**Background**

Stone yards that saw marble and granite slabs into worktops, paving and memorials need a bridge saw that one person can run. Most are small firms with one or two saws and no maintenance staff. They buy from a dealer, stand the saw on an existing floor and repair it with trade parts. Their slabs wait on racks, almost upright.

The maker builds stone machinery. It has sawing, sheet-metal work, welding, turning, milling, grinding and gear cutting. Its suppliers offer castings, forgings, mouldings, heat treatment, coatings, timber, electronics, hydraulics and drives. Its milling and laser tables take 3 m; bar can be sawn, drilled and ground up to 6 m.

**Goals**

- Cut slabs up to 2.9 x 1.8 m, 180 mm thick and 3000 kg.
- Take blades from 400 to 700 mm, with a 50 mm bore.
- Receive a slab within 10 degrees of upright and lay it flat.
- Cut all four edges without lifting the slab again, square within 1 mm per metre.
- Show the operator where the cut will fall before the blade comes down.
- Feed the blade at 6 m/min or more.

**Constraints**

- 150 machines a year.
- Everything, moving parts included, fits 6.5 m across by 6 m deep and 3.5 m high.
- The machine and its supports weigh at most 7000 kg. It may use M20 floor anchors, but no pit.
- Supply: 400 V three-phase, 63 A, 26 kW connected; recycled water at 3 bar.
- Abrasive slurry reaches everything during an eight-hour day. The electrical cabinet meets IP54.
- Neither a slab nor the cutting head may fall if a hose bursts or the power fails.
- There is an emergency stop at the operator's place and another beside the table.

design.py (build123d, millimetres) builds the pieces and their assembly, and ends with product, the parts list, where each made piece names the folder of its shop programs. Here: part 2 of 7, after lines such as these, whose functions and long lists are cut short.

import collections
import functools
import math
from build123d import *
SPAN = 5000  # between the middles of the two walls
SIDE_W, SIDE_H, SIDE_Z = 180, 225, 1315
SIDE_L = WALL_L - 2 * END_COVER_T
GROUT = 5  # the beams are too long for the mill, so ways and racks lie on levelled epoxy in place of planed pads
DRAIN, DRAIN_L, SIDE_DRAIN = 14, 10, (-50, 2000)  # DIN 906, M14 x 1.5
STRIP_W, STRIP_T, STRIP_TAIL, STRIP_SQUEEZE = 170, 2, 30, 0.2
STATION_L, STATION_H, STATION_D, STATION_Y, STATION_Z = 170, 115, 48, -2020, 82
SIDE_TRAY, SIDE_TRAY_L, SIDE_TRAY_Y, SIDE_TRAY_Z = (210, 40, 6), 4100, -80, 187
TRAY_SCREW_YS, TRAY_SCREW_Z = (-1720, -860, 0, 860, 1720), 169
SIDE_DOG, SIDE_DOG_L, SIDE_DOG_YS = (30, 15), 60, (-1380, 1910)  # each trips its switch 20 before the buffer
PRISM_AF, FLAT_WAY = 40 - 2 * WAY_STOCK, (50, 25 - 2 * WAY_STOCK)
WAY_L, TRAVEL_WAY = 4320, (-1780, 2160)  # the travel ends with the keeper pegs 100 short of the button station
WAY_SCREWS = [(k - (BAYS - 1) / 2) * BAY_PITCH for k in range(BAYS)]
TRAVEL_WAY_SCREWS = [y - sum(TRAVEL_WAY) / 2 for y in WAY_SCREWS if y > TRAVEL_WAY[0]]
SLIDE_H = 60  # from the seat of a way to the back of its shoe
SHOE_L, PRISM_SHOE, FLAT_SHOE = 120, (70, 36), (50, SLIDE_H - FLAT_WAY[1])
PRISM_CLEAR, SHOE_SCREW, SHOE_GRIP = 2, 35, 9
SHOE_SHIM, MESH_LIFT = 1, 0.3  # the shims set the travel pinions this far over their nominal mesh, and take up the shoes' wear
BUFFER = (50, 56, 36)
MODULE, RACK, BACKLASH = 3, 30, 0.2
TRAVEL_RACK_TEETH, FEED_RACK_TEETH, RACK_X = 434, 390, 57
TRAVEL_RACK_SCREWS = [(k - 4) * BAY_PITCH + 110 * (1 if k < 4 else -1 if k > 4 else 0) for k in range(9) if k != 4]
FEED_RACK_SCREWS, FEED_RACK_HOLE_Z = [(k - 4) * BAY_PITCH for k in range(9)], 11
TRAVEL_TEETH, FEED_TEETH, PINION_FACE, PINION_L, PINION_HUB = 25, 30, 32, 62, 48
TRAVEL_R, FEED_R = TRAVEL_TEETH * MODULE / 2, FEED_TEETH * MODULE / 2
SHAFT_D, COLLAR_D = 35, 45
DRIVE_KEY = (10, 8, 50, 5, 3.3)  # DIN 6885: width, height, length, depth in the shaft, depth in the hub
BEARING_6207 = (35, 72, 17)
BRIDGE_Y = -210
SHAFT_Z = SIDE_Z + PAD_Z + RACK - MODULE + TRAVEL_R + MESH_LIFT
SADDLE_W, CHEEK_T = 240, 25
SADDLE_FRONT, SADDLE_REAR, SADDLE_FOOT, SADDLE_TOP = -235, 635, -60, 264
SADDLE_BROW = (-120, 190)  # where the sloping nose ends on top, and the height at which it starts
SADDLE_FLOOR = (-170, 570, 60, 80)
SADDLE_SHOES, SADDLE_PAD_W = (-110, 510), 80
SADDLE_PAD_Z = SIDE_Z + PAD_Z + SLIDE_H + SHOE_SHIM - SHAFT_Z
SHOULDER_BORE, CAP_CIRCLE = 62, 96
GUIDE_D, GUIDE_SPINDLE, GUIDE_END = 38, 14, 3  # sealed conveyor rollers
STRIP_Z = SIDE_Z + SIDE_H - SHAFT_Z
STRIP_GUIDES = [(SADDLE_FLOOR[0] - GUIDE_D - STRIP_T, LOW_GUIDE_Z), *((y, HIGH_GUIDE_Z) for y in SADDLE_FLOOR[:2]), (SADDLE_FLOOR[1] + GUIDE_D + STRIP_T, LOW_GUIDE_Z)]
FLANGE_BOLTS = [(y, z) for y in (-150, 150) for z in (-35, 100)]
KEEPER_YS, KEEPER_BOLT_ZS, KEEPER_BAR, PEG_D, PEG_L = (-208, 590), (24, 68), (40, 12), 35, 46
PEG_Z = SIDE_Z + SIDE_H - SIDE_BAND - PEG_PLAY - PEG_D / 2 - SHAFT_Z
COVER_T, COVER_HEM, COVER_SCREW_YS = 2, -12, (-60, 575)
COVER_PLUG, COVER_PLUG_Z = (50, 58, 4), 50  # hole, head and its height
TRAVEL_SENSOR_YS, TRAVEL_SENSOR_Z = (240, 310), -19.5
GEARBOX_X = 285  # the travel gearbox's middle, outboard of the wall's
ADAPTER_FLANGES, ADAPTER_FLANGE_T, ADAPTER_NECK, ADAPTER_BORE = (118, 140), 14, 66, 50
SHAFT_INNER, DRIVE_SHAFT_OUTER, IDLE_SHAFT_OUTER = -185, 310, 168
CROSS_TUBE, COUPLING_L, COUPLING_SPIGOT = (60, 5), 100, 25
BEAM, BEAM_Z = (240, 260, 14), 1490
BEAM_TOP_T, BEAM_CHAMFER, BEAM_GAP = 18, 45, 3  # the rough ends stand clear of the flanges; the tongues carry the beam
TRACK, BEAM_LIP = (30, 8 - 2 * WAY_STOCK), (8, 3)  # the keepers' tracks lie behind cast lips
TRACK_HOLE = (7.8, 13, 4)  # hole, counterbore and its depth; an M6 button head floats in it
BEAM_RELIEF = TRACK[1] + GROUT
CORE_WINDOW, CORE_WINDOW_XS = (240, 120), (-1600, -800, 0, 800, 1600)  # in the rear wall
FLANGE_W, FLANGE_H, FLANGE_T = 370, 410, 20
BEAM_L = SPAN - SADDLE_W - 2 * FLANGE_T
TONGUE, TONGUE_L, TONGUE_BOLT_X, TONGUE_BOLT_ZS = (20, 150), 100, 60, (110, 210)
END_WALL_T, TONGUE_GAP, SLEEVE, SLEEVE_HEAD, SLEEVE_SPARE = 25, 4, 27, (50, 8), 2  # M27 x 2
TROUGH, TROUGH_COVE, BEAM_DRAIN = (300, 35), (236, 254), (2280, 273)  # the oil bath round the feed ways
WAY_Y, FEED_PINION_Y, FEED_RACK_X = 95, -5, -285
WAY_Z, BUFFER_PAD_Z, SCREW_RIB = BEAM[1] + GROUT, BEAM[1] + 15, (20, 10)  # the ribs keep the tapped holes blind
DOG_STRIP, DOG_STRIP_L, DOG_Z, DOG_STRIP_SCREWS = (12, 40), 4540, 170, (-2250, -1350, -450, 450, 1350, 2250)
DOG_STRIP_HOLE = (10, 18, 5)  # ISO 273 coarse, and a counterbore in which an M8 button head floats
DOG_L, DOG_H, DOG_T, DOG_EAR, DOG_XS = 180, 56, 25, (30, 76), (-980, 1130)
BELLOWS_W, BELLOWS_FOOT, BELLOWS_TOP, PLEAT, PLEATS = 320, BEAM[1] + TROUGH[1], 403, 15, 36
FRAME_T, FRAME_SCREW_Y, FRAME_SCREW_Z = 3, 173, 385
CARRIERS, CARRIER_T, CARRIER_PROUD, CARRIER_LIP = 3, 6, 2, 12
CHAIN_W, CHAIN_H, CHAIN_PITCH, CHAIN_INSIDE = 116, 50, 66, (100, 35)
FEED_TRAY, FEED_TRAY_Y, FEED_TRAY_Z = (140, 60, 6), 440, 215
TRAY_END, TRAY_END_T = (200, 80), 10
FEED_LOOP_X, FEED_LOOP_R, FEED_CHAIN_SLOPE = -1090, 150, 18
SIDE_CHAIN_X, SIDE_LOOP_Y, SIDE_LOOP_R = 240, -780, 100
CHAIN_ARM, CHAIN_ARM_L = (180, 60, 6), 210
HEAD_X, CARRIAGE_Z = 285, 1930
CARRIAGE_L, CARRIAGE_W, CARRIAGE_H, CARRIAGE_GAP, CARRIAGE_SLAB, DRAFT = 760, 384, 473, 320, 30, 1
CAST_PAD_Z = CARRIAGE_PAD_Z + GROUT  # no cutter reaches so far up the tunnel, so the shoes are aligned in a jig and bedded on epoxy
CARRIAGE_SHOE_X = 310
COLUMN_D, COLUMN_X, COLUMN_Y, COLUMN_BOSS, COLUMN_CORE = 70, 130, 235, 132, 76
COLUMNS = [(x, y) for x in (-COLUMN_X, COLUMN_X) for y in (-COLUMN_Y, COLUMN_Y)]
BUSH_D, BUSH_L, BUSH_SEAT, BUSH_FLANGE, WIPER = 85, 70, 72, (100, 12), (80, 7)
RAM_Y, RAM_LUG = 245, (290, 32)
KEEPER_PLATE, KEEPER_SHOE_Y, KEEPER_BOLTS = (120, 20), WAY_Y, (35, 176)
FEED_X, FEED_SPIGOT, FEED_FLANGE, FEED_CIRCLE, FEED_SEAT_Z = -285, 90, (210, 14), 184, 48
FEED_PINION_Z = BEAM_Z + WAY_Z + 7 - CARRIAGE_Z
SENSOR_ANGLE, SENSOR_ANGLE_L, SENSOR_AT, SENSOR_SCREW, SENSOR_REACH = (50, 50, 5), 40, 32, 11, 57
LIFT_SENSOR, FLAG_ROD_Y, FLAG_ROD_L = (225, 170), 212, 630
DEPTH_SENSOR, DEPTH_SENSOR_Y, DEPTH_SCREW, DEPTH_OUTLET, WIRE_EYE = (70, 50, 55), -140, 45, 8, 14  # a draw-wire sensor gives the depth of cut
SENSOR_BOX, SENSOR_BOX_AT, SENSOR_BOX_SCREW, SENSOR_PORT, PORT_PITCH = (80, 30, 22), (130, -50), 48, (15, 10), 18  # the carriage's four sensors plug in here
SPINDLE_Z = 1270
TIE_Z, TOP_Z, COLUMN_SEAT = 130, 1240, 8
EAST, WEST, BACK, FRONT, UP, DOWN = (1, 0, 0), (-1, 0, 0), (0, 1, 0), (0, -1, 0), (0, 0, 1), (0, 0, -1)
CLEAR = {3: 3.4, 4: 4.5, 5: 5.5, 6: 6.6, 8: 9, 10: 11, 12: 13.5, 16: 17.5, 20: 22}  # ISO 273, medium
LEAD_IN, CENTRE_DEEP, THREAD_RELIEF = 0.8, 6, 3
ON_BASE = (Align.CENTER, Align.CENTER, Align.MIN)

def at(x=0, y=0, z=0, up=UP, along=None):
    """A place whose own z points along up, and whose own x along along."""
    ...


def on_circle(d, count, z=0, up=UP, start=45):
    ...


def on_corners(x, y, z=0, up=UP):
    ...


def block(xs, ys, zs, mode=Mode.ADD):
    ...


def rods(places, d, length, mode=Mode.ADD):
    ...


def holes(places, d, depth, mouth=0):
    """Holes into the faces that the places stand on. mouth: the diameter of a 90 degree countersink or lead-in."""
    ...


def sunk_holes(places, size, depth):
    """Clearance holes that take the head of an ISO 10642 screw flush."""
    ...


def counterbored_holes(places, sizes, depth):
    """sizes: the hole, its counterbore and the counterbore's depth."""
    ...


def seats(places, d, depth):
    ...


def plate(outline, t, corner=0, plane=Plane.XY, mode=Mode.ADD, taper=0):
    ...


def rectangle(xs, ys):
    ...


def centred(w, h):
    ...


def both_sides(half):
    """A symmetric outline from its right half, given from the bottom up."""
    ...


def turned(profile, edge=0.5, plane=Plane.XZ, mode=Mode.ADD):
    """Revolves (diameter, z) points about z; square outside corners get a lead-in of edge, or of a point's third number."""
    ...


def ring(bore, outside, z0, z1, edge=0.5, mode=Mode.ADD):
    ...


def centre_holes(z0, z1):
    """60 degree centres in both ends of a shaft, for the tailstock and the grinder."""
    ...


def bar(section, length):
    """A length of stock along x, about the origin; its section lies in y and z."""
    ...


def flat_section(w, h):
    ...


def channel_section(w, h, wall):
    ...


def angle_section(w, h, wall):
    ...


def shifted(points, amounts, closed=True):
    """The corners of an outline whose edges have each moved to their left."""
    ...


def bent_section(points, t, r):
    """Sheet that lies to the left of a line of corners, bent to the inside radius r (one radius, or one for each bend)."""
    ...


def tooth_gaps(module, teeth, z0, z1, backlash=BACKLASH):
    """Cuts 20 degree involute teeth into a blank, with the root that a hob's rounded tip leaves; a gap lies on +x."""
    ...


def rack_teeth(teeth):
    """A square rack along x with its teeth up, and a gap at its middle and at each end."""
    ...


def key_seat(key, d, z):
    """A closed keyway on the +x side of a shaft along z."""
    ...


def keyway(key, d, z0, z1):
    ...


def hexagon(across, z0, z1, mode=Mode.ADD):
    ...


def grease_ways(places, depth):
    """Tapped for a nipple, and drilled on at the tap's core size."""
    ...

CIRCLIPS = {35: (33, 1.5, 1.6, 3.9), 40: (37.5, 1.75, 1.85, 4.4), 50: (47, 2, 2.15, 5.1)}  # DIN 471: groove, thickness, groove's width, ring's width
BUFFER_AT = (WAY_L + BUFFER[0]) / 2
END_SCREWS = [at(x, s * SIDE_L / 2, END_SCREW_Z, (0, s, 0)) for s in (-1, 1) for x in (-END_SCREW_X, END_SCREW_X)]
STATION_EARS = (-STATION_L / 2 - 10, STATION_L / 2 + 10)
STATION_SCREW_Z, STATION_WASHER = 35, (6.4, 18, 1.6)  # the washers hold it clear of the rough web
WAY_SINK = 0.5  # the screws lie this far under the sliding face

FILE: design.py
def flat_way(section, length, screws, size):
    with BuildPart() as way:
        bar(flat_section(*section), length)
        holes([at(x, 0, section[1] / 2) for x in screws], CLEAR[size], section[1], 2.24 * size + 2 * WAY_SINK)
    return way.part


def make_flat_way():
    return flat_way(FLAT_WAY, TRAVEL_WAY[1] - TRAVEL_WAY[0], TRAVEL_WAY_SCREWS, 8)


def make_feed_way():
    return flat_way(FLAT_WAY, WAY_L, WAY_SCREWS, 8)


TRACK_FIXINGS = [at(x, 0, TRACK[1] / 2) for x in WAY_SCREWS]


def make_keeper_track():
    with BuildPart() as track:
        bar(flat_section(*TRACK), WAY_L)
        counterbored_holes(TRACK_FIXINGS, TRACK_HOLE, TRACK[1])
    return track.part


SHOE_COUNTERBORE = 15


def shoe_fixings(face):
    places = [at(x, 0, face) for x in (-SHOE_SCREW, SHOE_SCREW)]
    holes(places, CLEAR[8], face)
    holes(places, SHOE_COUNTERBORE, face - SHOE_GRIP)


PRISM_FLOOR = SLIDE_H - PRISM_AF - PRISM_CLEAR
prism_width = lambda z: (PRISM_AF / 2 + z - PRISM_FLOOR - PRISM_CLEAR) / math.sqrt(3)  # half the groove, at a height over the shoe's back


def make_prism_shoe():
    with BuildPart() as shoe:
        Box(SHOE_L, *PRISM_SHOE, align=ON_BASE)
        plate(both_sides([(prism_width(z), z) for z in (PRISM_FLOOR, PRISM_SHOE[1])]), SHOE_L, plane=Plane.YZ.offset(-SHOE_L / 2), mode=Mode.SUBTRACT)
        shoe_fixings(PRISM_FLOOR)
    return shoe.part


def make_flat_shoe():
    with BuildPart() as shoe:
        Box(SHOE_L, *FLAT_SHOE, align=ON_BASE)
        shoe_fixings(FLAT_SHOE[1])
    return shoe.part


def make_shoe_shim():
    with BuildPart() as shim:
        plate(centred(SHOE_L, PRISM_SHOE[0]), SHOE_SHIM, 3)
        holes([at(x, 0, SHOE_SHIM) for x in (-SHOE_SCREW, SHOE_SCREW)], CLEAR[8], SHOE_SHIM)
    return shim.part


BUFFER_GRIP, BUFFER_COUNTERBORE, BUFFER_WASHER = 20, 25, (13, 24, 2.5)


def make_buffer():
    with BuildPart() as buffer:
        plate(centred(*BUFFER[:2]), BUFFER[2], 3)
        holes([at(z=BUFFER[2])], CLEAR[12], BUFFER[2])
        holes([at(z=BUFFER[2])], BUFFER_COUNTERBORE, BUFFER[2] - BUFFER_GRIP)
    return buffer.part


def make_travel_rack():
    with BuildPart() as rack:
        rack_teeth(TRAVEL_RACK_TEETH)
        holes([at(x, 0, 0, DOWN) for x in TRAVEL_RACK_SCREWS], 8, 13)
    return rack.part


def make_feed_rack():
    with BuildPart() as rack:
        rack_teeth(FEED_RACK_TEETH)
        sunk_holes([at(x, RACK / 2, FEED_RACK_HOLE_Z, BACK) for x in FEED_RACK_SCREWS], 8, RACK)
    return rack.part


def make_cover_strip():
    """It lies on the rims of the oil bath and is lifted over the saddle by four rollers."""
    r, end = GUIDE_D / 2, SIDE_L / 2 - STRIP_T + STRIP_SQUEEZE
    front, rear, top = BRIDGE_Y + STRIP_GUIDES[1][0] - r, BRIDGE_Y + STRIP_GUIDES[2][0] + r, STRIP_GUIDES[1][1] + r - STRIP_Z
    line = [(-end, -STRIP_TAIL), (-end, 0), (front, 0), (front, top), (rear, top), (rear, 0), (end, 0), (end, -STRIP_TAIL)]
    with BuildPart() as strip:
        bar(bent_section(line, STRIP_T, [0.1, r, r, r, r, 0.1]), STRIP_W)
        holes([Pos(0, 0, -SIDE_H) * place * Pos(0, 0, 1) for place in END_SCREWS], CLEAR[6], 2 * STRIP_T)
    return strip.part


SIDE_CHAIN_END = BRIDGE_Y + FEED_TRAY_Y  # both ends of the side chain lie here
CHAIN_SCREWS = (-26, 26)
TRAY_EARTH, ARM_EARTH = at(SIDE_CHAIN_END + 150 - SIDE_TRAY_Y, 70, 0, DOWN), at(0, 40, CHAIN_ARM[2])


def make_side_tray():
    """An angle that carries the side chain; it is drawn heel down."""
    with BuildPart() as angle:
        bar(angle_section(*SIDE_TRAY), SIDE_TRAY_L)
        holes([at(y - SIDE_TRAY_Y, 0, SIDE_TRAY_Z - TRAY_SCREW_Z, FRONT) for y in TRAY_SCREW_YS], CLEAR[8], SIDE_TRAY[2])
        holes([TRAY_EARTH, *(at(SIDE_CHAIN_END - SIDE_TRAY_Y, SIDE_CHAIN_X - SIDE_W / 2 + y, 0, DOWN) for y in CHAIN_SCREWS)], 6, SIDE_TRAY[2])
    return angle.part


def make_side_dog():
    with BuildPart() as dog:
        bar(flat_section(*SIDE_DOG), SIDE_DOG_L)
    return dog.part


def make_button_station():
    with BuildPart() as station:
        plate(centred(STATION_L, STATION_H), STATION_D, 8)
        block((-STATION_L / 2 - 20, STATION_L / 2 + 20), (STATION_SCREW_Z - 10, STATION_SCREW_Z + 10), (0, 4))
        holes([at(x, STATION_SCREW_Z, 4) for x in STATION_EARS], CLEAR[6], 4)
        buttons = [*on_corners(52, 28, STATION_D), at(z=STATION_D)]
        rods(buttons, 30, 9)
        rods(buttons, 22, 12)
    return station.part


# ================================================================ saddles and travel drive

SADDLE_SIDE = [(SADDLE_FRONT, SADDLE_FOOT), (SADDLE_REAR, SADDLE_FOOT), (SADDLE_REAR, SADDLE_TOP), (SADDLE_BROW[0], SADDLE_TOP), (SADDLE_FRONT, SADDLE_BROW[1])]
SADDLE_CORNER = 12
CHEEK_X = SADDLE_W / 2
COVER_SCREWS = [(s * (CHEEK_X - CHEEK_T / 2), y) for s in (-1, 1) for y in COVER_SCREW_YS]
ARM_BOLTS = [(KEEPER_YS[0], KEEPER_BOLT_ZS[0]), (-95, KEEPER_BOLT_ZS[0])]
TRAY_END_Z = BEAM_Z + FEED_TRAY_Z + FEED_TRAY[1] / 2 - SHAFT_Z
TRAY_BOLT_Y = TRAY_END[0] / 2 - 12
TRAY_BOLTS = [(FEED_TRAY_Y + s * TRAY_BOLT_Y, TRAY_END_Z) for s in (-1, 1)]
CAP_BOLTS = [(a * CAP_CIRCLE / math.sqrt(8), b * CAP_CIRCLE / math.sqrt(8)) for a in (-1, 1) for b in (-1, 1)]


def on_cheek(side, points, proud=0):
    return [at(side * (CHEEK_X + proud), y, z, (side, 0, 0)) for y, z in points]


def saddle_casting(stock=0):
    """Two cheeks that hang beside the side beam, a floor that bridges the pinion, and a pad for each shoe."""
    outline, inside = shifted(SADDLE_SIDE, [-stock] * 5), CHEEK_X - CHEEK_T
    with BuildPart() as casting:
        for x in (inside, -CHEEK_X - stock):
            plate(outline, CHEEK_T + stock, SADDLE_CORNER, Plane.YZ.offset(x))
        block((-inside, inside), SADDLE_FLOOR[:2], SADDLE_FLOOR[2:])
        for y in SADDLE_SHOES:
            block((-SADDLE_PAD_W / 2, SADDLE_PAD_W / 2), (y - SHOE_L / 2, y + SHOE_L / 2), (SADDLE_PAD_Z - stock, SADDLE_FLOOR[2]))
        fillet([edge for edge in casting.edges().filter_by(Axis.Y) if SADDLE_FLOOR[2] - 1 < edge.center().Z < SADDLE_FLOOR[3] + 1], 6)
    return casting.part


def make_saddle():
    with BuildPart() as saddle:
        add(saddle_casting())
        for side in (-1, 1):  # both cheeks are alike, so one saddle serves both ends
            holes(on_cheek(side, [(0, 0)]), SHOULDER_BORE, CHEEK_T)
            seats(on_cheek(side, [(0, 0)]), *BEARING_6207[1:])
            holes(on_cheek(side, CAP_BOLTS), 8, CHEEK_T)
            holes(on_cheek(side, FLANGE_BOLTS), 16, CHEEK_T)
            holes(on_cheek(side, [ARM_BOLTS[1], *((y, z) for y in KEEPER_YS for z in KEEPER_BOLT_ZS)]), 10, CHEEK_T)
            holes(on_cheek(side, TRAY_BOLTS), 10, CHEEK_T)
            holes(on_cheek(side, [(y + s * SENSOR_SCREW, TRAVEL_SENSOR_Z) for y in TRAVEL_SENSOR_YS for s in (-1, 1)]), 6, CHEEK_T)
            sunk_holes(on_cheek(side, STRIP_GUIDES), 8, CHEEK_T)
        holes([at(0, y + s * SHOE_SCREW, SADDLE_PAD_Z, DOWN) for y in SADDLE_SHOES for s in (-1, 1)], 8, 19)
        holes([at(x, y, SADDLE_TOP) for x, y in COVER_SCREWS], 8, 17)
        holes([Pos(0, sum(SADDLE_SHOES) / 2) * place for place in on_corners(60, 160, SADDLE_FLOOR[3])], 12, SADDLE_FLOOR[3] - SADDLE_FLOOR[2])  # for the crane's eye bolts
    return saddle.part


def make_saddle_cover():
    line = [(SADDLE_FRONT, COVER_HEM), *SADDLE_SIDE[:1:-1], (SADDLE_REAR, COVER_HEM)]
    with BuildPart() as cover:
        bar(bent_section(line, COVER_T, 4), SADDLE_W)
        holes([at(x, y, SADDLE_TOP + COVER_T) for x, y in COVER_SCREWS], CLEAR[8], COVER_T)
    return cover.part


COVER_PLUG_AT = at(0, SADDLE_FRONT - COVER_T, COVER_PLUG_Z, FRONT)


def make_plugged_cover():
    """The right saddle's cover, with a hole to look at the strip through."""
    with BuildPart() as cover:
        add(make_saddle_cover())
        holes([COVER_PLUG_AT], COVER_PLUG[0], COVER_T)
    return cover.part


def make_cover_plug():
    hole, head, high = COVER_PLUG
    with BuildPart() as plug:
        turned([(0, -COVER_T - 3), (hole - 2, -COVER_T - 3), (hole + 1.5, -COVER_T), (hole, -COVER_T), (hole, 0), (head, 0), (head, high / 2), (head - 2 * high, high), (0, high)], 0)
    return plug.part


def make_strip_guide():
    """A roller's spindle, with the inner rings of its bearings."""
    half = CHEEK_X - CHEEK_T
    with BuildPart() as guide:
        ring(0, GUIDE_SPINDLE, -half, half, 0.3)
        for s in (-1, 1):
            ring(0, GUIDE_SPINDLE + 6, *sorted((s * (half - 20), s * (half - 10))), 0)
        holes([at(z=half), at(z=-half, up=DOWN)], 8, 20)
    return guide.part


def make_strip_roller():
    """A roller's tube, with its bearing housings and seals."""
    half = CHEEK_X - CHEEK_T
    with BuildPart() as roller:
        ring(GUIDE_SPINDLE + 0.1, GUIDE_D, GUIDE_END - half, half - GUIDE_END)
        ring(0, GUIDE_SPINDLE + 6.1, 9.9 - half, half - 9.9, 0, Mode.SUBTRACT)
        ring(0, GUIDE_D - 3, 22 - half, half - 22, 0, Mode.SUBTRACT)
    return roller.part


KEEPER_SPAN = (PEG_Z - 22, KEEPER_BOLT_ZS[1] + 20)


def make_keeper_bar():
    middle = sum(KEEPER_SPAN) / 2
    with BuildPart() as keeper:
        bar(flat_section(*KEEPER_BAR), KEEPER_SPAN[1] - KEEPER_SPAN[0])
        holes([at(z - middle, 0, KEEPER_BAR[1] / 2) for z in (*KEEPER_BOLT_ZS, PEG_Z)], CLEAR[10], KEEPER_BAR[1])
    return keeper.part


def make_keeper_peg():
    """It runs under the side beam's top band and keeps the saddle from lifting."""
    with BuildPart() as peg:
        ring(0, PEG_D, -PEG_L, 0, 1)
        holes([at()], 10, 22)
    return peg.part


def pinion(teeth):
    with BuildPart() as gear:
        tip = MODULE * (teeth + 2)
        turned([(SHAFT_D, 0), (tip, 0), (tip, PINION_FACE), (PINION_HUB, PINION_FACE), (PINION_HUB, PINION_L), (SHAFT_D, PINION_L)])
        tooth_gaps(MODULE, teeth, 0, PINION_FACE)
        keyway(DRIVE_KEY, SHAFT_D, 0, PINION_L)
    return gear.part


def make_travel_pinion():
    return pinion(TRAVEL_TEETH)


def make_feed_pinion():
    return pinion(FEED_TEETH)


BEARING_AT = CHEEK_X - BEARING_6207[2]
PINION_AT = BEARING_AT - PINION_L
SHAFT_KEYS = (SHAFT_INNER + 30, PINION_AT + PINION_L / 2, DRIVE_SHAFT_OUTER - 30)
SLIP = 0.03  # what a shaft lacks where a keyed hub slides on


def pinion_shaft(outer, keys):
    """z runs outward from the wall's middle: coupling, bearing, collar, pinion, bearing, and the gearbox or encoder."""
    slip = SHAFT_D - SLIP
    with BuildPart() as shaft:
        turned([(0, SHAFT_INNER), (slip, SHAFT_INNER, 1), (slip, -CHEEK_X - 2), (SHAFT_D, -CHEEK_X - 1), (SHAFT_D, -BEARING_AT), (COLLAR_D, -BEARING_AT), (COLLAR_D, PINION_AT),
                (SHAFT_D, PINION_AT), (SHAFT_D, CHEEK_X + 1), (slip, CHEEK_X + 2), (slip, outer, 1), (0, outer)])
        centre_holes(SHAFT_INNER, outer)
        for z in keys:
            key_seat(DRIVE_KEY, SHAFT_D, z)
    return shaft.part


def make_drive_shaft():
    return pinion_shaft(DRIVE_SHAFT_OUTER, SHAFT_KEYS)


def make_idle_shaft():
    return pinion_shaft(IDLE_SHAFT_OUTER, SHAFT_KEYS[:2])


COUPLING_AT = CHEEK_X + 0.5


def make_coupling():
    d, wall = CROSS_TUBE
    spigot, shoulder = d - 2 * wall - 0.3, COUPLING_L - COUPLING_SPIGOT
    with BuildPart() as coupling:
        turned([(SHAFT_D, 0, 1), (COLLAR_D + 1, 0), (COLLAR_D + 1, 4), (d, 4), (d, shoulder), (spigot, shoulder), (spigot, COUPLING_L, 1), (SHAFT_D, COUPLING_L)])
        keyway(DRIVE_KEY, SHAFT_D, 0, COUPLING_L)
    return coupling.part


def make_cross_tube():
    with BuildPart() as tube:
        with BuildSketch(Plane.YZ):
            Circle(CROSS_TUBE[0] / 2)
            Circle(CROSS_TUBE[0] / 2 - CROSS_TUBE[1], mode=Mode.SUBTRACT)
        extrude(amount=SPAN / 2 - COUPLING_AT - COUPLING_L + COUPLING_SPIGOT, both=True)
    return tube.part


# Worm gearbox, size 75: the output's axis is z, the worm lies along y at -WORM_CENTRES, and the motor is at +y.
WORM_CENTRES, WORM_FACE, WORM_SPIGOT, WORM_CIRCLE, WORM_HUB, WORM_FLANGE, WORM_CAP = 75, 54, 95, 115, 60, 120, 86
WORM_AXIS = at(-WORM_CENTRES, WORM_FLANGE, 0, FRONT, EAST)  # the motor's flange, with z toward the worm
WORM_TAPS = [*on_circle(WORM_CIRCLE, 4, WORM_FACE), *on_circle(WORM_CIRCLE, 4, -WORM_FACE, DOWN)]
TRAVEL_MOTOR, FEED_MOTOR = (156, 300), (176, 250)  # diameter and length of the 80 brake motor and of the 90S motor
ADAPTER_L = GEARBOX_X - WORM_FACE - CHEEK_X


def make_gearbox_adapter():
    (small, large), t = ADAPTER_FLANGES, ADAPTER_FLANGE_T
    with BuildPart() as adapter:
        turned([(ADAPTER_BORE, 0), (small, 0), (small, t), (ADAPTER_NECK, t), (ADAPTER_NECK, ADAPTER_L - t), (large, ADAPTER_L - t), (large, ADAPTER_L),
                (WORM_SPIGOT + 0.05, ADAPTER_L), (WORM_SPIGOT + 0.05, ADAPTER_L - 7), (ADAPTER_BORE, ADAPTER_L - 7)], LEAD_IN)
        holes(on_circle(CAP_CIRCLE, 4, 0, DOWN) + on_circle(WORM_CIRCLE, 4, ADAPTER_L), CLEAR[8], t)
    return adapter.part


def make_gearbox_case():
    worm = Plane(WORM_AXIS * Rot(90, 0, 0))
    with BuildPart() as case:
        plate(rectangle((-119, WORM_CAP), (-72, 72)), 90, 14, Plane.XY.offset(-45))
        for x in (-104, 71):  # feet
            block((x - 15, x + 15), (-WORM_CAP, WORM_CAP), (-52, -30))
            block((x - 15, x + 15), (-WORM_CAP, WORM_CAP), (30, 52))
        for x in (-18, 8, 34):  # cooling ribs
            block((x - 2, x + 2), (-82, 82), (-45, 45))
        ring(0, 140, -WORM_FACE, WORM_FACE, 2)
        ring(0, WORM_SPIGOT, -WORM_FACE - 3, WORM_FACE + 3)
        turned([(0, 0), (200, 0), (200, 11), (130, 13), (96, 40), (84, 40), (84, WORM_FLANGE + WORM_CAP), (0, WORM_FLANGE + WORM_CAP)], 1, worm)
        with Locations(*(WORM_AXIS * p for p in on_circle(165, 4, 11))):
            Cylinder(8, 8, align=ON_BASE)
        ring(0, 116, -22, 22, 0, Mode.SUBTRACT)
        ring(0, 50.1, -WORM_HUB, WORM_HUB, 0, Mode.SUBTRACT)
        turned([(0, 0), (25.1, 0), (25.1, 70), (40, 70), (40, 170), (25.1, 170), (25.1, 198), (62, 198), (62, 210), (0, 210)], 0, worm, Mode.SUBTRACT)
        holes(WORM_TAPS, 8, 16)
    return case.part


def make_gearbox_plug():
    with BuildPart() as plug:
        ring(0, 62, 198, WORM_FLANGE + WORM_CAP + 1)
    return plug.part


def make_worm_wheel():
    with BuildPart() as wheel:
        turned([(SHAFT_D, -WORM_HUB), (50, -WORM_HUB), (50, -21.9), (60, -21.9), (60, -14), (113, -14), (113, 14), (60, 14), (60, 21.9), (50, 21.9), (50, WORM_HUB), (SHAFT_D, WORM_HUB)])
        keyway(DRIVE_KEY, SHAFT_D, -WORM_HUB, WORM_HUB)
    return wheel.part


def motor_body(d, length, journal, fins):
    """A finned frame behind z = 0, with its stator bored for the rotor, and a terminal box on +x."""
    front, back = -0.2 * d, 0.42 * d - length
    with BuildSketch(Plane.XY.offset(back)) as section:
        Circle(0.44 * d)
        with PolarLocations(0.45 * d, fins):
            Rectangle(0.1 * d, 0.016 * d)
    extrude(section.sketch, amount=front - back)
    turned([(0, 0), (0.5 * d, 0), (0.8 * d, -0.08 * d), (0.94 * d, -0.1 * d), (0.94 * d, front), (0, front)], 0)
    plate(rectangle((-0.24 * d, 0.24 * d), (front - 0.52 * d, front - 0.04 * d)), 0.3 * d, 0.04 * d, Plane.YZ.offset(0.4 * d))
    turned([(0, 1), (journal + 0.1, 1), (journal + 0.1, front), (0.52 * d, front), (0.52 * d, back + 15), (journal + 0.1, back + 15), (journal + 0.1, back), (0, back)], 0, mode=Mode.SUBTRACT)


def motor_core(d, length, journal):
    """The rotor's core and its fan."""
    front, back, fan = -0.2 * d, 0.42 * d - length, 0.07 * d - length
    turned([(0, 0), (journal, 0), (journal, front - 0.1), (0.52 * d - 1, front - 0.1), (0.52 * d - 1, back + 15.1), (journal, back + 15.1), (journal, fan), (0, fan)], 0)
    with BuildSketch(Plane.XY.offset(fan)) as blades:
        Circle(0.12 * d)
        with PolarLocations(0.24 * d, 7):
            Rectangle(0.3 * d, 3)
    extrude(blades.sketch, amount=0.09 * d)


def make_gearmotor_frame(d, length):
    with BuildPart() as frame:
        ring(0, 200, -11, 0, 1)
        ring(0, 0.85 * d, -0.2 * d, -11, 0)
        motor_body(d, length, 25, 28)
    return frame.part


def make_gearmotor_rotor(d, length):
    """Rotor, fan and worm turn as one."""
    with BuildPart() as rotor:
        motor_core(d, length, 25)
        turned([(0, 0), (25, 0), (25, 85), (36, 85), (36, 155), (25, 155), (25, 195), (0, 195)], 0)
    return rotor.part


def make_motor_cowl(d, length):
    with BuildPart() as cowl:
        ring(0, d, -length, 0.42 * d - length, 0)
        fillet(cowl.edges().sort_by(Axis.Z)[0], 0.08 * d)
        turned([(0, 3 - length), (0.82 * d, 3 - length), (d - 4, 0.1 * d - length), (d - 4, 0.41 * d - length), (0.86 * d, 0.41 * d - length), (0.86 * d, 0), (0, 0)], 0, mode=Mode.SUBTRACT)
        with BuildSketch(Plane.XY.offset(-length)):  # air grille
            with PolarLocations(0.24 * d, 12):
                SlotOverall(0.24 * d, 0.05 * d)
        extrude(amount=3, mode=Mode.SUBTRACT)
    return cowl.part


def make_motor_brake():
    """Spring-applied, under the cowl of the travel motor."""
    d, length = TRAVEL_MOTOR
    with BuildPart() as brake:
        ring(25.1, 104, 0.42 * d - length - 38, 0.42 * d - length, 1)
    return brake.part


ENCODER_FLANGE, ENCODER_GRUB = 8, at(22.5, 0, 30, EAST)


def make_encoder_body():
    with BuildPart() as body:
        turned([(50, 0), (ADAPTER_FLANGES[0] - 4, 0), (ADAPTER_FLANGES[0] - 4, ENCODER_FLANGE), (76, ENCODER_FLANGE), (76, 55), (0, 55), (0, 51), (50, 51)])
        ring(45.1, 51, 10, 14, 0)
        holes([ENCODER_GRUB * Pos(0, 0, 16)], 8, 15)
        holes(on_circle(CAP_CIRCLE, 4, ENCODER_FLANGE), CLEAR[8], ENCODER_FLANGE)
    return body.part


def make_encoder_hub():
    with BuildPart() as hub:
        ring(SHAFT_D, 45, 4, 46)
        holes([ENCODER_GRUB], 5, 8)
    return hub.part


# ================================================================ bridge beam

TONGUE_Z = sum(TONGUE_BOLT_ZS) / 2
FEED_RACK_Y = FEED_PINION_Y + FEED_R + RACK - MODULE  # the rack's back
RACK_SCREW_Y, TONGUE_Y = FEED_RACK_Y - FEED_RACK_HOLE_Z, BEAM[0] / 2 - END_WALL_T - TONGUE_GAP - TONGUE[0] / 2
BEAM_DRAIN_AT = at(BEAM_DRAIN[0], TROUGH[0] / 2, BEAM_DRAIN[1], BACK)
BEAM_END, FEED_BATH = BEAM_L / 2 - BEAM_GAP, (BEAM_L - 2 * BEAM_GAP - 2 * BEAM[2], TROUGH[0] - 2 * BEAM[2])
BED_SCREWS = [*((x, s * WAY_Y) for x in WAY_SCREWS for s in (-1, 1)), *((FEED_RACK_X + x, RACK_SCREW_Y) for x in FEED_RACK_SCREWS)]
TONGUE_BOLTS = [at(e * (BEAM_L / 2 - TONGUE_BOLT_X), s * BEAM[0] / 2, z, (0, s, 0)) for e in (-1, 1) for s in (-1, 1) for z in TONGUE_BOLT_ZS]


def beam_hollow(inset):
    """The room inside the beam, as an outline in y and z."""
    return rectangle((inset - BEAM[0] / 2, BEAM[0] / 2 - inset), (BEAM_RELIEF + BEAM[2], BEAM[1] - BEAM_TOP_T))


def core_windows(depth, mode=Mode.ADD):
    for x in CORE_WINDOW_XS:
        plate(centred(*CORE_WINDOW), depth, 30, Plane((x, 0, BEAM[1] / 2), x_dir=EAST, z_dir=BACK), mode)


def buffer_pads(mode=Mode.ADD):
    with Locations(*on_corners(BUFFER_AT, WAY_Y, BEAM[1])):
        Box(*BUFFER[:2], BUFFER_PAD_Z - BEAM[1], align=ON_BASE, mode=mode)

def bridge_casting():
    """A box with the oil bath of the feed ways on top."""
    half, (lip, low), rim, ceiling = BEAM[0] / 2, BEAM_LIP, BELLOWS_FOOT, BEAM[1] - BEAM_TOP_T
    middle, rib = BEAM_L - 2 * TONGUE_L, both_sides([(SCREW_RIB[0] / 2, ceiling - SCREW_RIB[1]), (SCREW_RIB[0] / 2 + SCREW_RIB[1], ceiling)])
    with BuildPart() as casting:
        with BuildSketch(Plane.YZ) as section:
            Polygon(*both_sides([(half - lip, BEAM_RELIEF), (half - lip, low), (half, low), (half, TROUGH_COVE[0]), (TROUGH[0] / 2, TROUGH_COVE[1]), (TROUGH[0] / 2, rim)]), align=None)
            fillet(section.vertices().filter_by_position(Axis.Y, TROUGH_COVE[0] - 1, TROUGH_COVE[0] + 1), 8)
            fillet(section.vertices().filter_by_position(Axis.Y, BEAM_RELIEF - 1, BEAM_RELIEF + 1), 2)
        extrude(amount=BEAM_END, both=True)
        plate(beam_hollow(END_WALL_T), BEAM_L, 8, Plane.YZ.offset(-BEAM_L / 2), Mode.SUBTRACT)
        plate(beam_hollow(BEAM[2]), middle, 8, Plane.YZ.offset(-middle / 2), Mode.SUBTRACT)
        for rib_y in (-WAY_Y, RACK_SCREW_Y, WAY_Y):
            plate([(rib_y + y, z) for y, z in rib], WAY_L, plane=Plane.YZ.offset(-WAY_L / 2))
        core_windows(half, Mode.SUBTRACT)
        plate(centred(*FEED_BATH), rim - BEAM[1], 6, Plane((0, 0, rim), x_dir=EAST, z_dir=DOWN), Mode.SUBTRACT)
        fillet([edge for edge in casting.edges() if abs(edge.center().Z - BEAM[1]) < 0.01], 3)
        buffer_pads()
        for s in (-1, 1):
            foot = s * (BEAM_END - BEAM_CHAMFER)
            plate([(foot, 0), (s * BEAM_END, 0), (s * BEAM_END, BEAM_CHAMFER)], BEAM[0], plane=Plane.XZ.offset(-half), mode=Mode.SUBTRACT)
            block((foot, s * BEAM_END), (END_WALL_T - half, half - END_WALL_T), (0, BEAM_CHAMFER), Mode.SUBTRACT)
    return casting.part


def make_bridge_beam():
    with BuildPart() as beam:
        add(bridge_casting())
        holes([at(x, y, BEAM[1]) for x, y in BED_SCREWS], 8, 18)
        holes([at(x, s * WAY_Y, BEAM_RELIEF, DOWN) for x in WAY_SCREWS for s in (-1, 1)], 6, BEAM[2])
        holes(on_corners(BUFFER_AT, WAY_Y, BUFFER_PAD_Z), 12, 21)
        holes(TONGUE_BOLTS, SLEEVE, END_WALL_T)
        holes([at(x, -BEAM[0] / 2, DOG_Z, FRONT) for x in DOG_STRIP_SCREWS], 8, BEAM[2])
        holes([BEAM_DRAIN_AT], DRAIN, BEAM[2])
    return beam.part


def make_bridge_bed():
    """Poured into the bath round waxed plugs, it leaves one level face for both ways and the rack."""
    with BuildPart() as bed:
        plate(centred(*FEED_BATH), GROUT, 6, Plane.XY.offset(BEAM[1]))
        fillet(bed.edges().group_by(Axis.Z)[0], 3)
        buffer_pads(Mode.SUBTRACT)
        holes([at(x, y, WAY_Z) for x, y in BED_SCREWS], CLEAR[8], GROUT)
    return bed.part


def make_track_bed():
    """Injected behind a keeper track, once that hangs on its screws parallel to the way above it."""
    with BuildPart() as bed:
        bar(flat_section(TRACK[0], GROUT), WAY_L)
        holes([at(x, 0, GROUT / 2) for x in WAY_SCREWS], CLEAR[6], GROUT)
    return bed.part


SLEEVE_L, SLEEVE_PIN = SLEEVE_SPARE + END_WALL_T + TONGUE_GAP, (5, 39)


def make_tongue_sleeve():
    """A pin spanner screws it through the beam's wall until it meets the tongue; the bolt then clamps the two, and bends neither."""
    head, high = SLEEVE_HEAD
    with BuildPart() as sleeve:
        turned([(CLEAR[16], -SLEEVE_L), (SLEEVE, -SLEEVE_L, 1.2), (SLEEVE, -THREAD_RELIEF - 1.5), (SLEEVE - 3, -THREAD_RELIEF), (SLEEVE - 3, 0), (head, 0), (head, high, 1), (CLEAR[16], high)])
        holes(on_circle(SLEEVE_PIN[1], 2, high, start=90), SLEEVE_PIN[0], high)
    return sleeve.part


def make_beam_flange():
    """Its origin is on the cross shaft; it also keeps the inner bearing in and ends the bellows."""
    foot = BEAM_Z - SHAFT_Z
    with BuildPart() as end:
        plate(rectangle((-FLANGE_W / 2, FLANGE_W / 2), (foot, foot + FLANGE_H)), FLANGE_T, 8)
        holes([at(z=FLANGE_T)], CROSS_TUBE[0] + 4, FLANGE_T)
        holes([at(y, z, FLANGE_T) for y, z in FLANGE_BOLTS], CLEAR[16], FLANGE_T)
        holes([at(s * FRAME_SCREW_Y, foot + FRAME_SCREW_Z, FLANGE_T) for s in (-1, 1)], 6, FLANGE_T)
    return end.part


def make_beam_tongue():
    with BuildPart() as tongue:
        bar(flat_section(*TONGUE), TONGUE_L)
        holes([at(TONGUE_BOLT_X - TONGUE_L / 2, TONGUE[0] / 2, z - TONGUE_Z, BACK) for z in TONGUE_BOLT_ZS], 16, TONGUE[0])
    return tongue.part


DOG_STRIP_FIXINGS = [at(x, -DOG_STRIP[0] / 2, 0, FRONT) for x in DOG_STRIP_SCREWS]


def make_dog_strip():
    with BuildPart() as strip:
        bar(flat_section(*DOG_STRIP), DOG_STRIP_L)
        counterbored_holes(DOG_STRIP_FIXINGS, DOG_STRIP_HOLE, DOG_STRIP[0])
    return strip.part


DOG_GROOVE = (DOG_STRIP[1] + 0.2, DOG_STRIP[0] - 0.5)
DOG_SCREWS = [at(s * (DOG_L - DOG_EAR[0]) / 2, DOG_EAR[1] / 2, DOG_GROOVE[1] / 2, BACK) for s in (-1, 1)]
DOG_OUTLINE = both_sides([(DOG_L / 2 - DOG_EAR[0], -DOG_H / 2), (DOG_L / 2 - DOG_EAR[0], -DOG_EAR[1] / 2), (DOG_L / 2, -DOG_EAR[1] / 2),
                          (DOG_L / 2, DOG_EAR[1] / 2), (DOG_L / 2 - DOG_EAR[0], DOG_EAR[1] / 2), (DOG_L / 2 - DOG_EAR[0], DOG_H / 2)])


def make_feed_dog():
    """It slides on the strip, and two set screws lock it where the cut is to end."""
    with BuildPart() as dog:
        plate(DOG_OUTLINE, DOG_T)
        fillet([e for e in dog.edges().filter_by(Axis.Z) if abs(e.center().Y) < DOG_EAR[1] / 2 - 1], 6)
        fillet([e for e in dog.edges().filter_by(Axis.Z) if abs(e.center().Y) > DOG_EAR[1] / 2 - 1], 3)
        block((-DOG_L, DOG_L), (-DOG_GROOVE[0] / 2, DOG_GROOVE[0] / 2), (0, DOG_GROOVE[1]), Mode.SUBTRACT)
        holes(DOG_SCREWS, 6, (DOG_EAR[1] - DOG_GROOVE[0]) / 2)
    return dog.part


def make_bellows(length):
    """Stiffened pleats along z between two steel end frames. They stand on the rims of the oil bath, where the carriers' lips guide them; y = 0 is the beam's underside."""
    def arch(inset, wall, wide=BELLOWS_W / 2, top=BELLOWS_TOP):
        half = [(wide - inset, BELLOWS_FOOT), (wide - inset, top - inset)]
        inner = [(wide - inset - wall, top - inset - wall), (wide - inset - wall, BELLOWS_FOOT)]
        return [*both_sides(half), *both_sides(inner[::-1])[::-1]]

    step = (length - 2 * FRAME_T) / (2 * PLEATS)
    with BuildPart() as bellows:
        loft([Face(Wire.make_polygon([(x, y, FRAME_T + k * step) for x, y in arch(PLEAT * (1 - k % 2), 2)])) for k in range(2 * PLEATS + 1)], ruled=True)
        for z in (0, length - FRAME_T):
            plate([*both_sides([(FLANGE_W / 2 - 2, BELLOWS_FOOT), (FLANGE_W / 2 - 2, FLANGE_H)]), *arch(PLEAT, 3)[4:]], FRAME_T, plane=Plane.XY.offset(z))
            holes([at(s * FRAME_SCREW_Y, FRAME_SCREW_Z, z + FRAME_T) for s in (-1, 1)], CLEAR[6], FRAME_T)
        for k in range(1, CARRIERS + 1):
            z = FRAME_T + k * (length - 2 * FRAME_T) / (CARRIERS + 1) - CARRIER_T / 2
            plate(arch(-CARRIER_PROUD, CARRIER_PROUD + (BELLOWS_W - TROUGH[0]) / 2 + BEAM[2]), CARRIER_T, plane=Plane.XY.offset(z))
            for s in (-1, 1):
                block((s * (TROUGH[0] / 2 + 2), s * (BELLOWS_W / 2 + CARRIER_PROUD)), (BELLOWS_FOOT - CARRIER_LIP, BELLOWS_FOOT), (z, z + CARRIER_T))
    return bellows.part


FEED_CHAIN_START = 40  # the chain's fixed end on the tray


def make_feed_tray():
    with BuildPart() as channel:
        bar(channel_section(*FEED_TRAY), SPAN - SADDLE_W - 2 * TRAY_END_T)
        holes([at(FEED_CHAIN_START, y, 0, DOWN) for y in CHAIN_SCREWS], 6, FEED_TRAY[2])
    return channel.part


def make_tray_end():
    with BuildPart() as end:
        plate(centred(*TRAY_END), TRAY_END_T, 6)
        holes([at(s * TRAY_BOLT_Y, 0, TRAY_END_T) for s in (-1, 1)], CLEAR[10], TRAY_END_T)
    return end.part


CHAIN_ARM_Z = SIDE_Z + SIDE_TRAY_Z + 2 * SIDE_LOOP_R - CHAIN_ARM[2] - SHAFT_Z


def make_chain_arm():
    """An angle on the right saddle that takes the side chain along."""
    with BuildPart() as arm:
        bar(angle_section(*CHAIN_ARM), CHAIN_ARM_L)
        holes([at(y - FEED_TRAY_Y, 0, z - CHAIN_ARM_Z, FRONT) for y, z in TRAY_BOLTS], CLEAR[10], CHAIN_ARM[2])
        holes([ARM_EARTH, *(at(0, SIDE_CHAIN_X - CHEEK_X + y, 0, DOWN) for y in CHAIN_SCREWS)], 6, CHAIN_ARM[2])
    return arm.part


CHAIN_WALL, CHAIN_TAIL = 1.6, 20


def drag_chain(path, fixings):
    """Links along a path in x and y, open inside; the end brackets are closed tubes, with holes opposite the screws for the driver."""
    with BuildPart() as chain:
        for half_w, half_h, mode in ((CHAIN_W / 2, CHAIN_H / 2, Mode.ADD), (CHAIN_W / 2 - CHAIN_WALL, CHAIN_H / 2 - CHAIN_WALL, Mode.SUBTRACT)):
            with BuildSketch(Plane(path @ 0, x_dir=UP, z_dir=path % 0)):
                Rectangle(2 * half_w, 2 * half_h)
            sweep(path=path, mode=mode)
        links = int(path.length / CHAIN_PITCH)
        pins = [at(*(path @ (k / links)), UP, path % (k / links)) for k in range(1, links)]
        with Locations(*pins):
            Box(CHAIN_PITCH / 2, CHAIN_H + 6, CHAIN_W - 10, mode=Mode.SUBTRACT)
        holes([pin * at(z=s * CHAIN_W / 2, up=(0, 0, s)) for pin in pins for s in (-1, 1)], 12, CHAIN_WALL)
        holes(fixings, CLEAR[6], CHAIN_WALL)
        holes([place * Pos(0, 0, CHAIN_WALL - CHAIN_H) for place in fixings], 16, CHAIN_WALL)
    return chain.part


FEED_CHAIN_Z = BEAM_Z + FEED_TRAY_Z + FEED_TRAY[2] + CHAIN_H / 2
FEED_CHAIN_END = (HEAD_X + 110, SPINDLE_Z + TOP_Z - CHAIN_H / 2 - FEED_CHAIN_Z)
FEED_CHAIN_FIXINGS = [at(x, y + s * CHAIN_H / 2, z, (0, s, 0)) for x, y, s in ((FEED_CHAIN_START, 0, -1), (*FEED_CHAIN_END, 1)) for z in CHAIN_SCREWS]
SIDE_CHAIN_FIXINGS = [at(SIDE_CHAIN_END, y - CHAIN_H / 2, z, FRONT) for y in (0, 2 * SIDE_LOOP_R) for z in CHAIN_SCREWS]


def feed_chain_path():
    slope, (x, y) = math.radians(FEED_CHAIN_SLOPE), FEED_CHAIN_END
    leaves = (FEED_LOOP_X - FEED_LOOP_R * math.sin(slope), FEED_LOOP_R * (1 + math.cos(slope)))
    with BuildLine() as path:
        Line((FEED_CHAIN_START + CHAIN_TAIL, 0), (FEED_LOOP_X, 0))
        ThreePointArc((FEED_LOOP_X, 0), (FEED_LOOP_X - FEED_LOOP_R, FEED_LOOP_R), leaves)
        FilletPolyline(leaves, (leaves[0] + (y - leaves[1]) / math.tan(slope), y), (x + CHAIN_TAIL, y), radius=FEED_LOOP_R)
    return path.wire()


def side_chain_path():
    with BuildLine() as path:
        Line((SIDE_CHAIN_END + CHAIN_TAIL, 0), (SIDE_LOOP_Y, 0))
        ThreePointArc((SIDE_LOOP_Y, 0), (SIDE_LOOP_Y - SIDE_LOOP_R, SIDE_LOOP_R), (SIDE_LOOP_Y, 2 * SIDE_LOOP_R))
        Line((SIDE_LOOP_Y, 2 * SIDE_LOOP_R), (SIDE_CHAIN_END + CHAIN_TAIL, 2 * SIDE_LOOP_R))
    return path.wire()


def make_feed_chain():
    return drag_chain(feed_chain_path(), FEED_CHAIN_FIXINGS)


def make_side_chain():
    return drag_chain(side_chain_path(), SIDE_CHAIN_FIXINGS)


def make_sensor_angle():
    with BuildPart() as angle:
        bar(angle_section(*SENSOR_ANGLE), SENSOR_ANGLE_L)
        holes([at(s * SENSOR_SCREW, SENSOR_AT, SENSOR_ANGLE[2]) for s in (-1, 1)], CLEAR[6], SENSOR_ANGLE[2])
        holes([at(0, 0, SENSOR_AT, FRONT)], 18, SENSOR_ANGLE[2])
    return angle.part


def make_proximity_switch():
    """M18 x 1, with its locknut on z = 0."""
    with BuildPart() as switch:
        turned([(0, -SENSOR_REACH), (18, -SENSOR_REACH), (18, 10), (12, 12), (12, 22), (0, 22)])
        hexagon(24, 0, 4)
    return switch.part


# ================================================================ carriage and feed drive

CARRIAGE_SHOES = [(s * CARRIAGE_SHOE_X, t * WAY_Y) for t in (-1, 1) for s in (-1, 1)]
KEEPER_SCREWS = [(x, y) for x in (-KEEPER_BOLTS[0], KEEPER_BOLTS[0]) for y in (-KEEPER_BOLTS[1], KEEPER_BOLTS[1])]
LIFTING_HOLES, EYE_SEAT = (170, 120), (36, 6)  # M12, in cast seats for the crane's eye bolts
FEED_AXIS = Pos(FEED_X, FEED_PINION_Y, 0)
FEED_SENSOR_Y = -BEAM[0] / 2 - DOG_T - 4 - SENSOR_REACH + SENSOR_AT
BOSS_SIDE = COLUMN_BOSS / 2 - (CARRIAGE_H / 2 - 5) * math.tan(math.radians(DRAFT))
COLUMN_NIPPLES = [at(x + math.copysign(BOSS_SIDE, x), y, -CARRIAGE_H / 2, (x, 0, 0)) for x, y in COLUMNS]  # each fills the room between a column's two bushes
DEPTH_SCREWS = [at(s * DEPTH_SCREW, DEPTH_SENSOR_Y) for s in (-1, 1)]
SENSOR_BOX_SCREWS = [at(SENSOR_BOX_AT[0] + s * SENSOR_BOX_SCREW, SENSOR_BOX_AT[1]) for s in (-1, 1)]
PORT_XS = [(k - 1.5) * PORT_PITCH for k in range(4)]


def carriage_outside(stock=0, longer=0):
    """The walls, the four column bosses and the cylinder's lug, which narrow upward by the pattern's draft."""
    foot, grown = Plane.XY.offset(-CARRIAGE_H - stock), 2 * stock * math.tan(math.radians(DRAFT))
    with BuildPart() as outside:
        with BuildSketch(foot) as plan:
            Rectangle(2 * CARRIAGE_L, CARRIAGE_W + grown)
            with Locations((-COLUMN_X, 0), (COLUMN_X, 0)):
                SlotCenterToCenter(2 * COLUMN_Y, COLUMN_BOSS + grown, rotation=90)
            fillet([v for v in plan.vertices() if abs(v.X) < CARRIAGE_L / 2 and abs(v.Y) < COLUMN_Y - 1], 6)
        extrude(amount=CARRIAGE_H + 2 * stock, taper=DRAFT)
        plate(rectangle((-COLUMN_X, COLUMN_X), (CARRIAGE_GAP / 2, RAM_LUG[0] + grown / 2)), RAM_LUG[1] + stock, plane=foot, taper=DRAFT)
        fillet(outside.edges().filter_by(Axis.X).sort_by_distance((0, CARRIAGE_W / 2, RAM_LUG[1] - CARRIAGE_H))[0], 4)
        with Locations(*on_corners(*LIFTING_HOLES, -EYE_SEAT[1])):
            Cone(EYE_SEAT[0] / 2, EYE_SEAT[0], EYE_SEAT[0], align=ON_BASE, mode=Mode.SUBTRACT)
        fillet(outside.edges().filter_by_position(Axis.Z, -EYE_SEAT[1] - 0.01, -EYE_SEAT[1] + 0.01).filter_by(GeomType.CIRCLE), 3)
        Box(CARRIAGE_L + 2 * longer, 2 * CARRIAGE_L, 3 * CARRIAGE_H, mode=Mode.INTERSECT)
    return outside.part


def carriage_tunnel():
    """The room for the beam, less the ribs that stand on the shoes."""
    with BuildPart() as tunnel:
        plate(rectangle((-CARRIAGE_GAP / 2, CARRIAGE_GAP / 2), (-CARRIAGE_H - 40, -CARRIAGE_SLAB)), CARRIAGE_L + 20, 12, Plane.YZ.offset(-CARRIAGE_L / 2 - 10))
        with Locations(*((x, y, CAST_PAD_Z) for x, y in CARRIAGE_SHOES)):
            Box(SHOE_L, FLAT_SHOE[0], -CAST_PAD_Z, align=ON_BASE, mode=Mode.SUBTRACT)
        fillet([edge for edge in tunnel.edges() if abs(edge.center().Z + CARRIAGE_SLAB) < 0.01 and edge.length < SHOE_L + 1], 5)
    return tunnel.part


def make_carriage():
    tops, feet = [at(x, y) for x, y in COLUMNS], [at(x, y, -CARRIAGE_H, DOWN) for x, y in COLUMNS]
    with BuildPart() as carriage:
        add(carriage_outside())
        add(carriage_tunnel(), mode=Mode.SUBTRACT)
        holes(tops, COLUMN_CORE, CARRIAGE_H)
        seats(tops + feet, BUSH_D, BUSH_SEAT)
        seats([FEED_AXIS], FEED_SPIGOT, CARRIAGE_SLAB)
        holes([FEED_AXIS * place for place in on_circle(FEED_CIRCLE, 4)], 10, 22)
        holes([at(LIFT_SENSOR[0] + s * SENSOR_SCREW, LIFT_SENSOR[1]) for s in (-1, 1)], 6, 14)
        holes(DEPTH_SCREWS + SENSOR_BOX_SCREWS, 6, 14)
        grease_ways(COLUMN_NIPPLES, BOSS_SIDE)
        holes([at(x + s * SHOE_SCREW, y, CAST_PAD_Z, DOWN) for x, y in CARRIAGE_SHOES for s in (-1, 1)], 8, 21)
        holes([at(s * CARRIAGE_SHOE_X + x, y, -CARRIAGE_H, DOWN) for s in (-1, 1) for x, y in KEEPER_SCREWS], 12, 24)
        holes([at(0, RAM_Y, -CARRIAGE_H, DOWN)], CLEAR[20], RAM_LUG[1])
        holes(on_corners(*LIFTING_HOLES, -EYE_SEAT[1]), 12, CARRIAGE_SLAB - EYE_SEAT[1])
        for s in (-1, 1):
            holes([at(s * CARRIAGE_L / 2, t * FRAME_SCREW_Y, BEAM_Z + FRAME_SCREW_Z - CARRIAGE_Z, (s, 0, 0)) for t in (-1, 1)], 6, 14)
            holes([at(s * CARRIAGE_L / 2, FEED_SENSOR_Y, BEAM_Z + DOG_Z - CARRIAGE_Z + t * SENSOR_SCREW, (s, 0, 0)) for t in (-1, 1)], 6, 14)
    return carriage.part


def make_shoe_bed():
    with BuildPart() as bed:
        Box(SHOE_L, FLAT_SHOE[0], GROUT, align=ON_BASE)
        holes([at(x, 0, GROUT) for x in (-SHOE_SCREW, SHOE_SCREW)], CLEAR[8], GROUT)
    return bed.part


def make_keeper_plate():
    with BuildPart() as keeper:
        bar(flat_section(*KEEPER_PLATE), CARRIAGE_W + 16)
        holes([at(y, x, KEEPER_PLATE[1] / 2) for x, y in KEEPER_SCREWS], CLEAR[12], KEEPER_PLATE[1])
        holes([at(y, x, KEEPER_PLATE[1] / 2) for x in (-SHOE_SCREW, SHOE_SCREW) for y in (-KEEPER_SHOE_Y, KEEPER_SHOE_Y)], 8, KEEPER_PLATE[1])
    return keeper.part


def make_column_bush():
    """Pressing it in closes the bore by 0.07."""
    (rim, high), bore, seat = BUSH_FLANGE, COLUMN_D + 0.16, BUSH_D + 0.09
    with BuildPart() as bush:
        turned([(bore, -BUSH_L, 1), (seat, -BUSH_L, 1), (seat, 0), (rim, 0), (rim, high), (WIPER[0], high), (WIPER[0], high - WIPER[1]), (bore, high - WIPER[1])])
    return bush.part


def make_wiper(rod, outside, high):
    with BuildPart() as wiper:
        turned([(rod + 3, 0), (outside, 0), (outside, high), (rod + 3, high), (rod, high + 2), (rod, high)], 0)
    return wiper.part


def make_sensor_box():
    long, wide, high = SENSOR_BOX
    with BuildPart() as box:
        plate(centred(2 * SENSOR_BOX_SCREW + 16, wide), 4, 5)
        plate(centred(long, wide), high, 5)
        rods([at(x, 0, high) for x in PORT_XS], *SENSOR_PORT)
        holes([at(s * SENSOR_BOX_SCREW, 0, 4) for s in (-1, 1)], CLEAR[6], 4)
    return box.part


def make_depth_sensor():
    """Its wire leaves at the top."""
    long, wide, high = DEPTH_SENSOR
    with BuildPart() as sensor:
        plate(centred(2 * DEPTH_SCREW + 16, wide), 4, 5)
        plate(centred(long, wide), high, 5)
        ring(0, 14, high, high + DEPTH_OUTLET, 1)
        holes([at(s * DEPTH_SCREW, 0, 4) for s in (-1, 1)], CLEAR[6], 4)
    return sensor.part


def make_wire_eye():
    with BuildPart() as eye:
        turned([(0, -10), (6, -10), (6, 0), (14, 0), (14, 3), (8, 6), (0, 6)])
        with Locations(at(z=WIRE_EYE, up=BACK)):
            Torus(WIRE_EYE - 5, 2.5)
    return eye.part


FEED_BEARING_Z = FEED_PINION_Z + PINION_L
FEED_GEARBOX_Z = FEED_SEAT_Z + WORM_FACE
FEED_KEYS = (FEED_PINION_Z + DRIVE_KEY[2] / 2 + 2, FEED_GEARBOX_Z)


def make_feed_housing():
    """It stands in the carriage's top, carries the gearbox, and holds the bearing just over the pinion."""
    (rim, t), spigot, seat, bore = FEED_FLANGE, FEED_SPIGOT - 0.04, FEED_BEARING_Z, BEARING_6207[1] - 0.02
    with BuildPart() as housing:
        turned([(SHOULDER_BORE, seat - 8), (spigot, seat - 8), (spigot, 0), (rim, 0), (rim, t), (ADAPTER_FLANGES[1], t), (ADAPTER_FLANGES[1], FEED_SEAT_Z), (WORM_SPIGOT + 0.05, FEED_SEAT_Z),
                (WORM_SPIGOT + 0.05, FEED_SEAT_Z - 7), (bore + 2, FEED_SEAT_Z - 7), (bore + 2, seat + 22), (bore, seat + 19), (bore, seat), (SHOULDER_BORE, seat)], LEAD_IN)
        holes(on_circle(FEED_CIRCLE, 4, t), CLEAR[10], t)
        sunk_holes(on_circle(WORM_CIRCLE, 4, 0, DOWN), 8, FEED_SEAT_Z)
    return housing.part


def make_feed_shaft():
    groove, _, wide, _ = CIRCLIPS[SHAFT_D]
    foot, collar, hub = FEED_PINION_Z - wide - 3, FEED_BEARING_Z + BEARING_6207[2], FEED_GEARBOX_Z - WORM_HUB - 0.2
    with BuildPart() as shaft:
        turned([(0, foot), (SHAFT_D, foot), (SHAFT_D, collar), (COLLAR_D, collar), (COLLAR_D, hub), (SHAFT_D - SLIP, hub), (SHAFT_D - SLIP, FEED_GEARBOX_Z + 40, 1), (0, FEED_GEARBOX_Z + 40)])
        centre_holes(foot, FEED_GEARBOX_Z + 40)
        ring(groove, SHAFT_D + 2, FEED_PINION_Z - wide, FEED_PINION_Z, 0, Mode.SUBTRACT)
        for z in FEED_KEYS:
            key_seat(DRIVE_KEY, SHAFT_D, z)
    return shaft.part
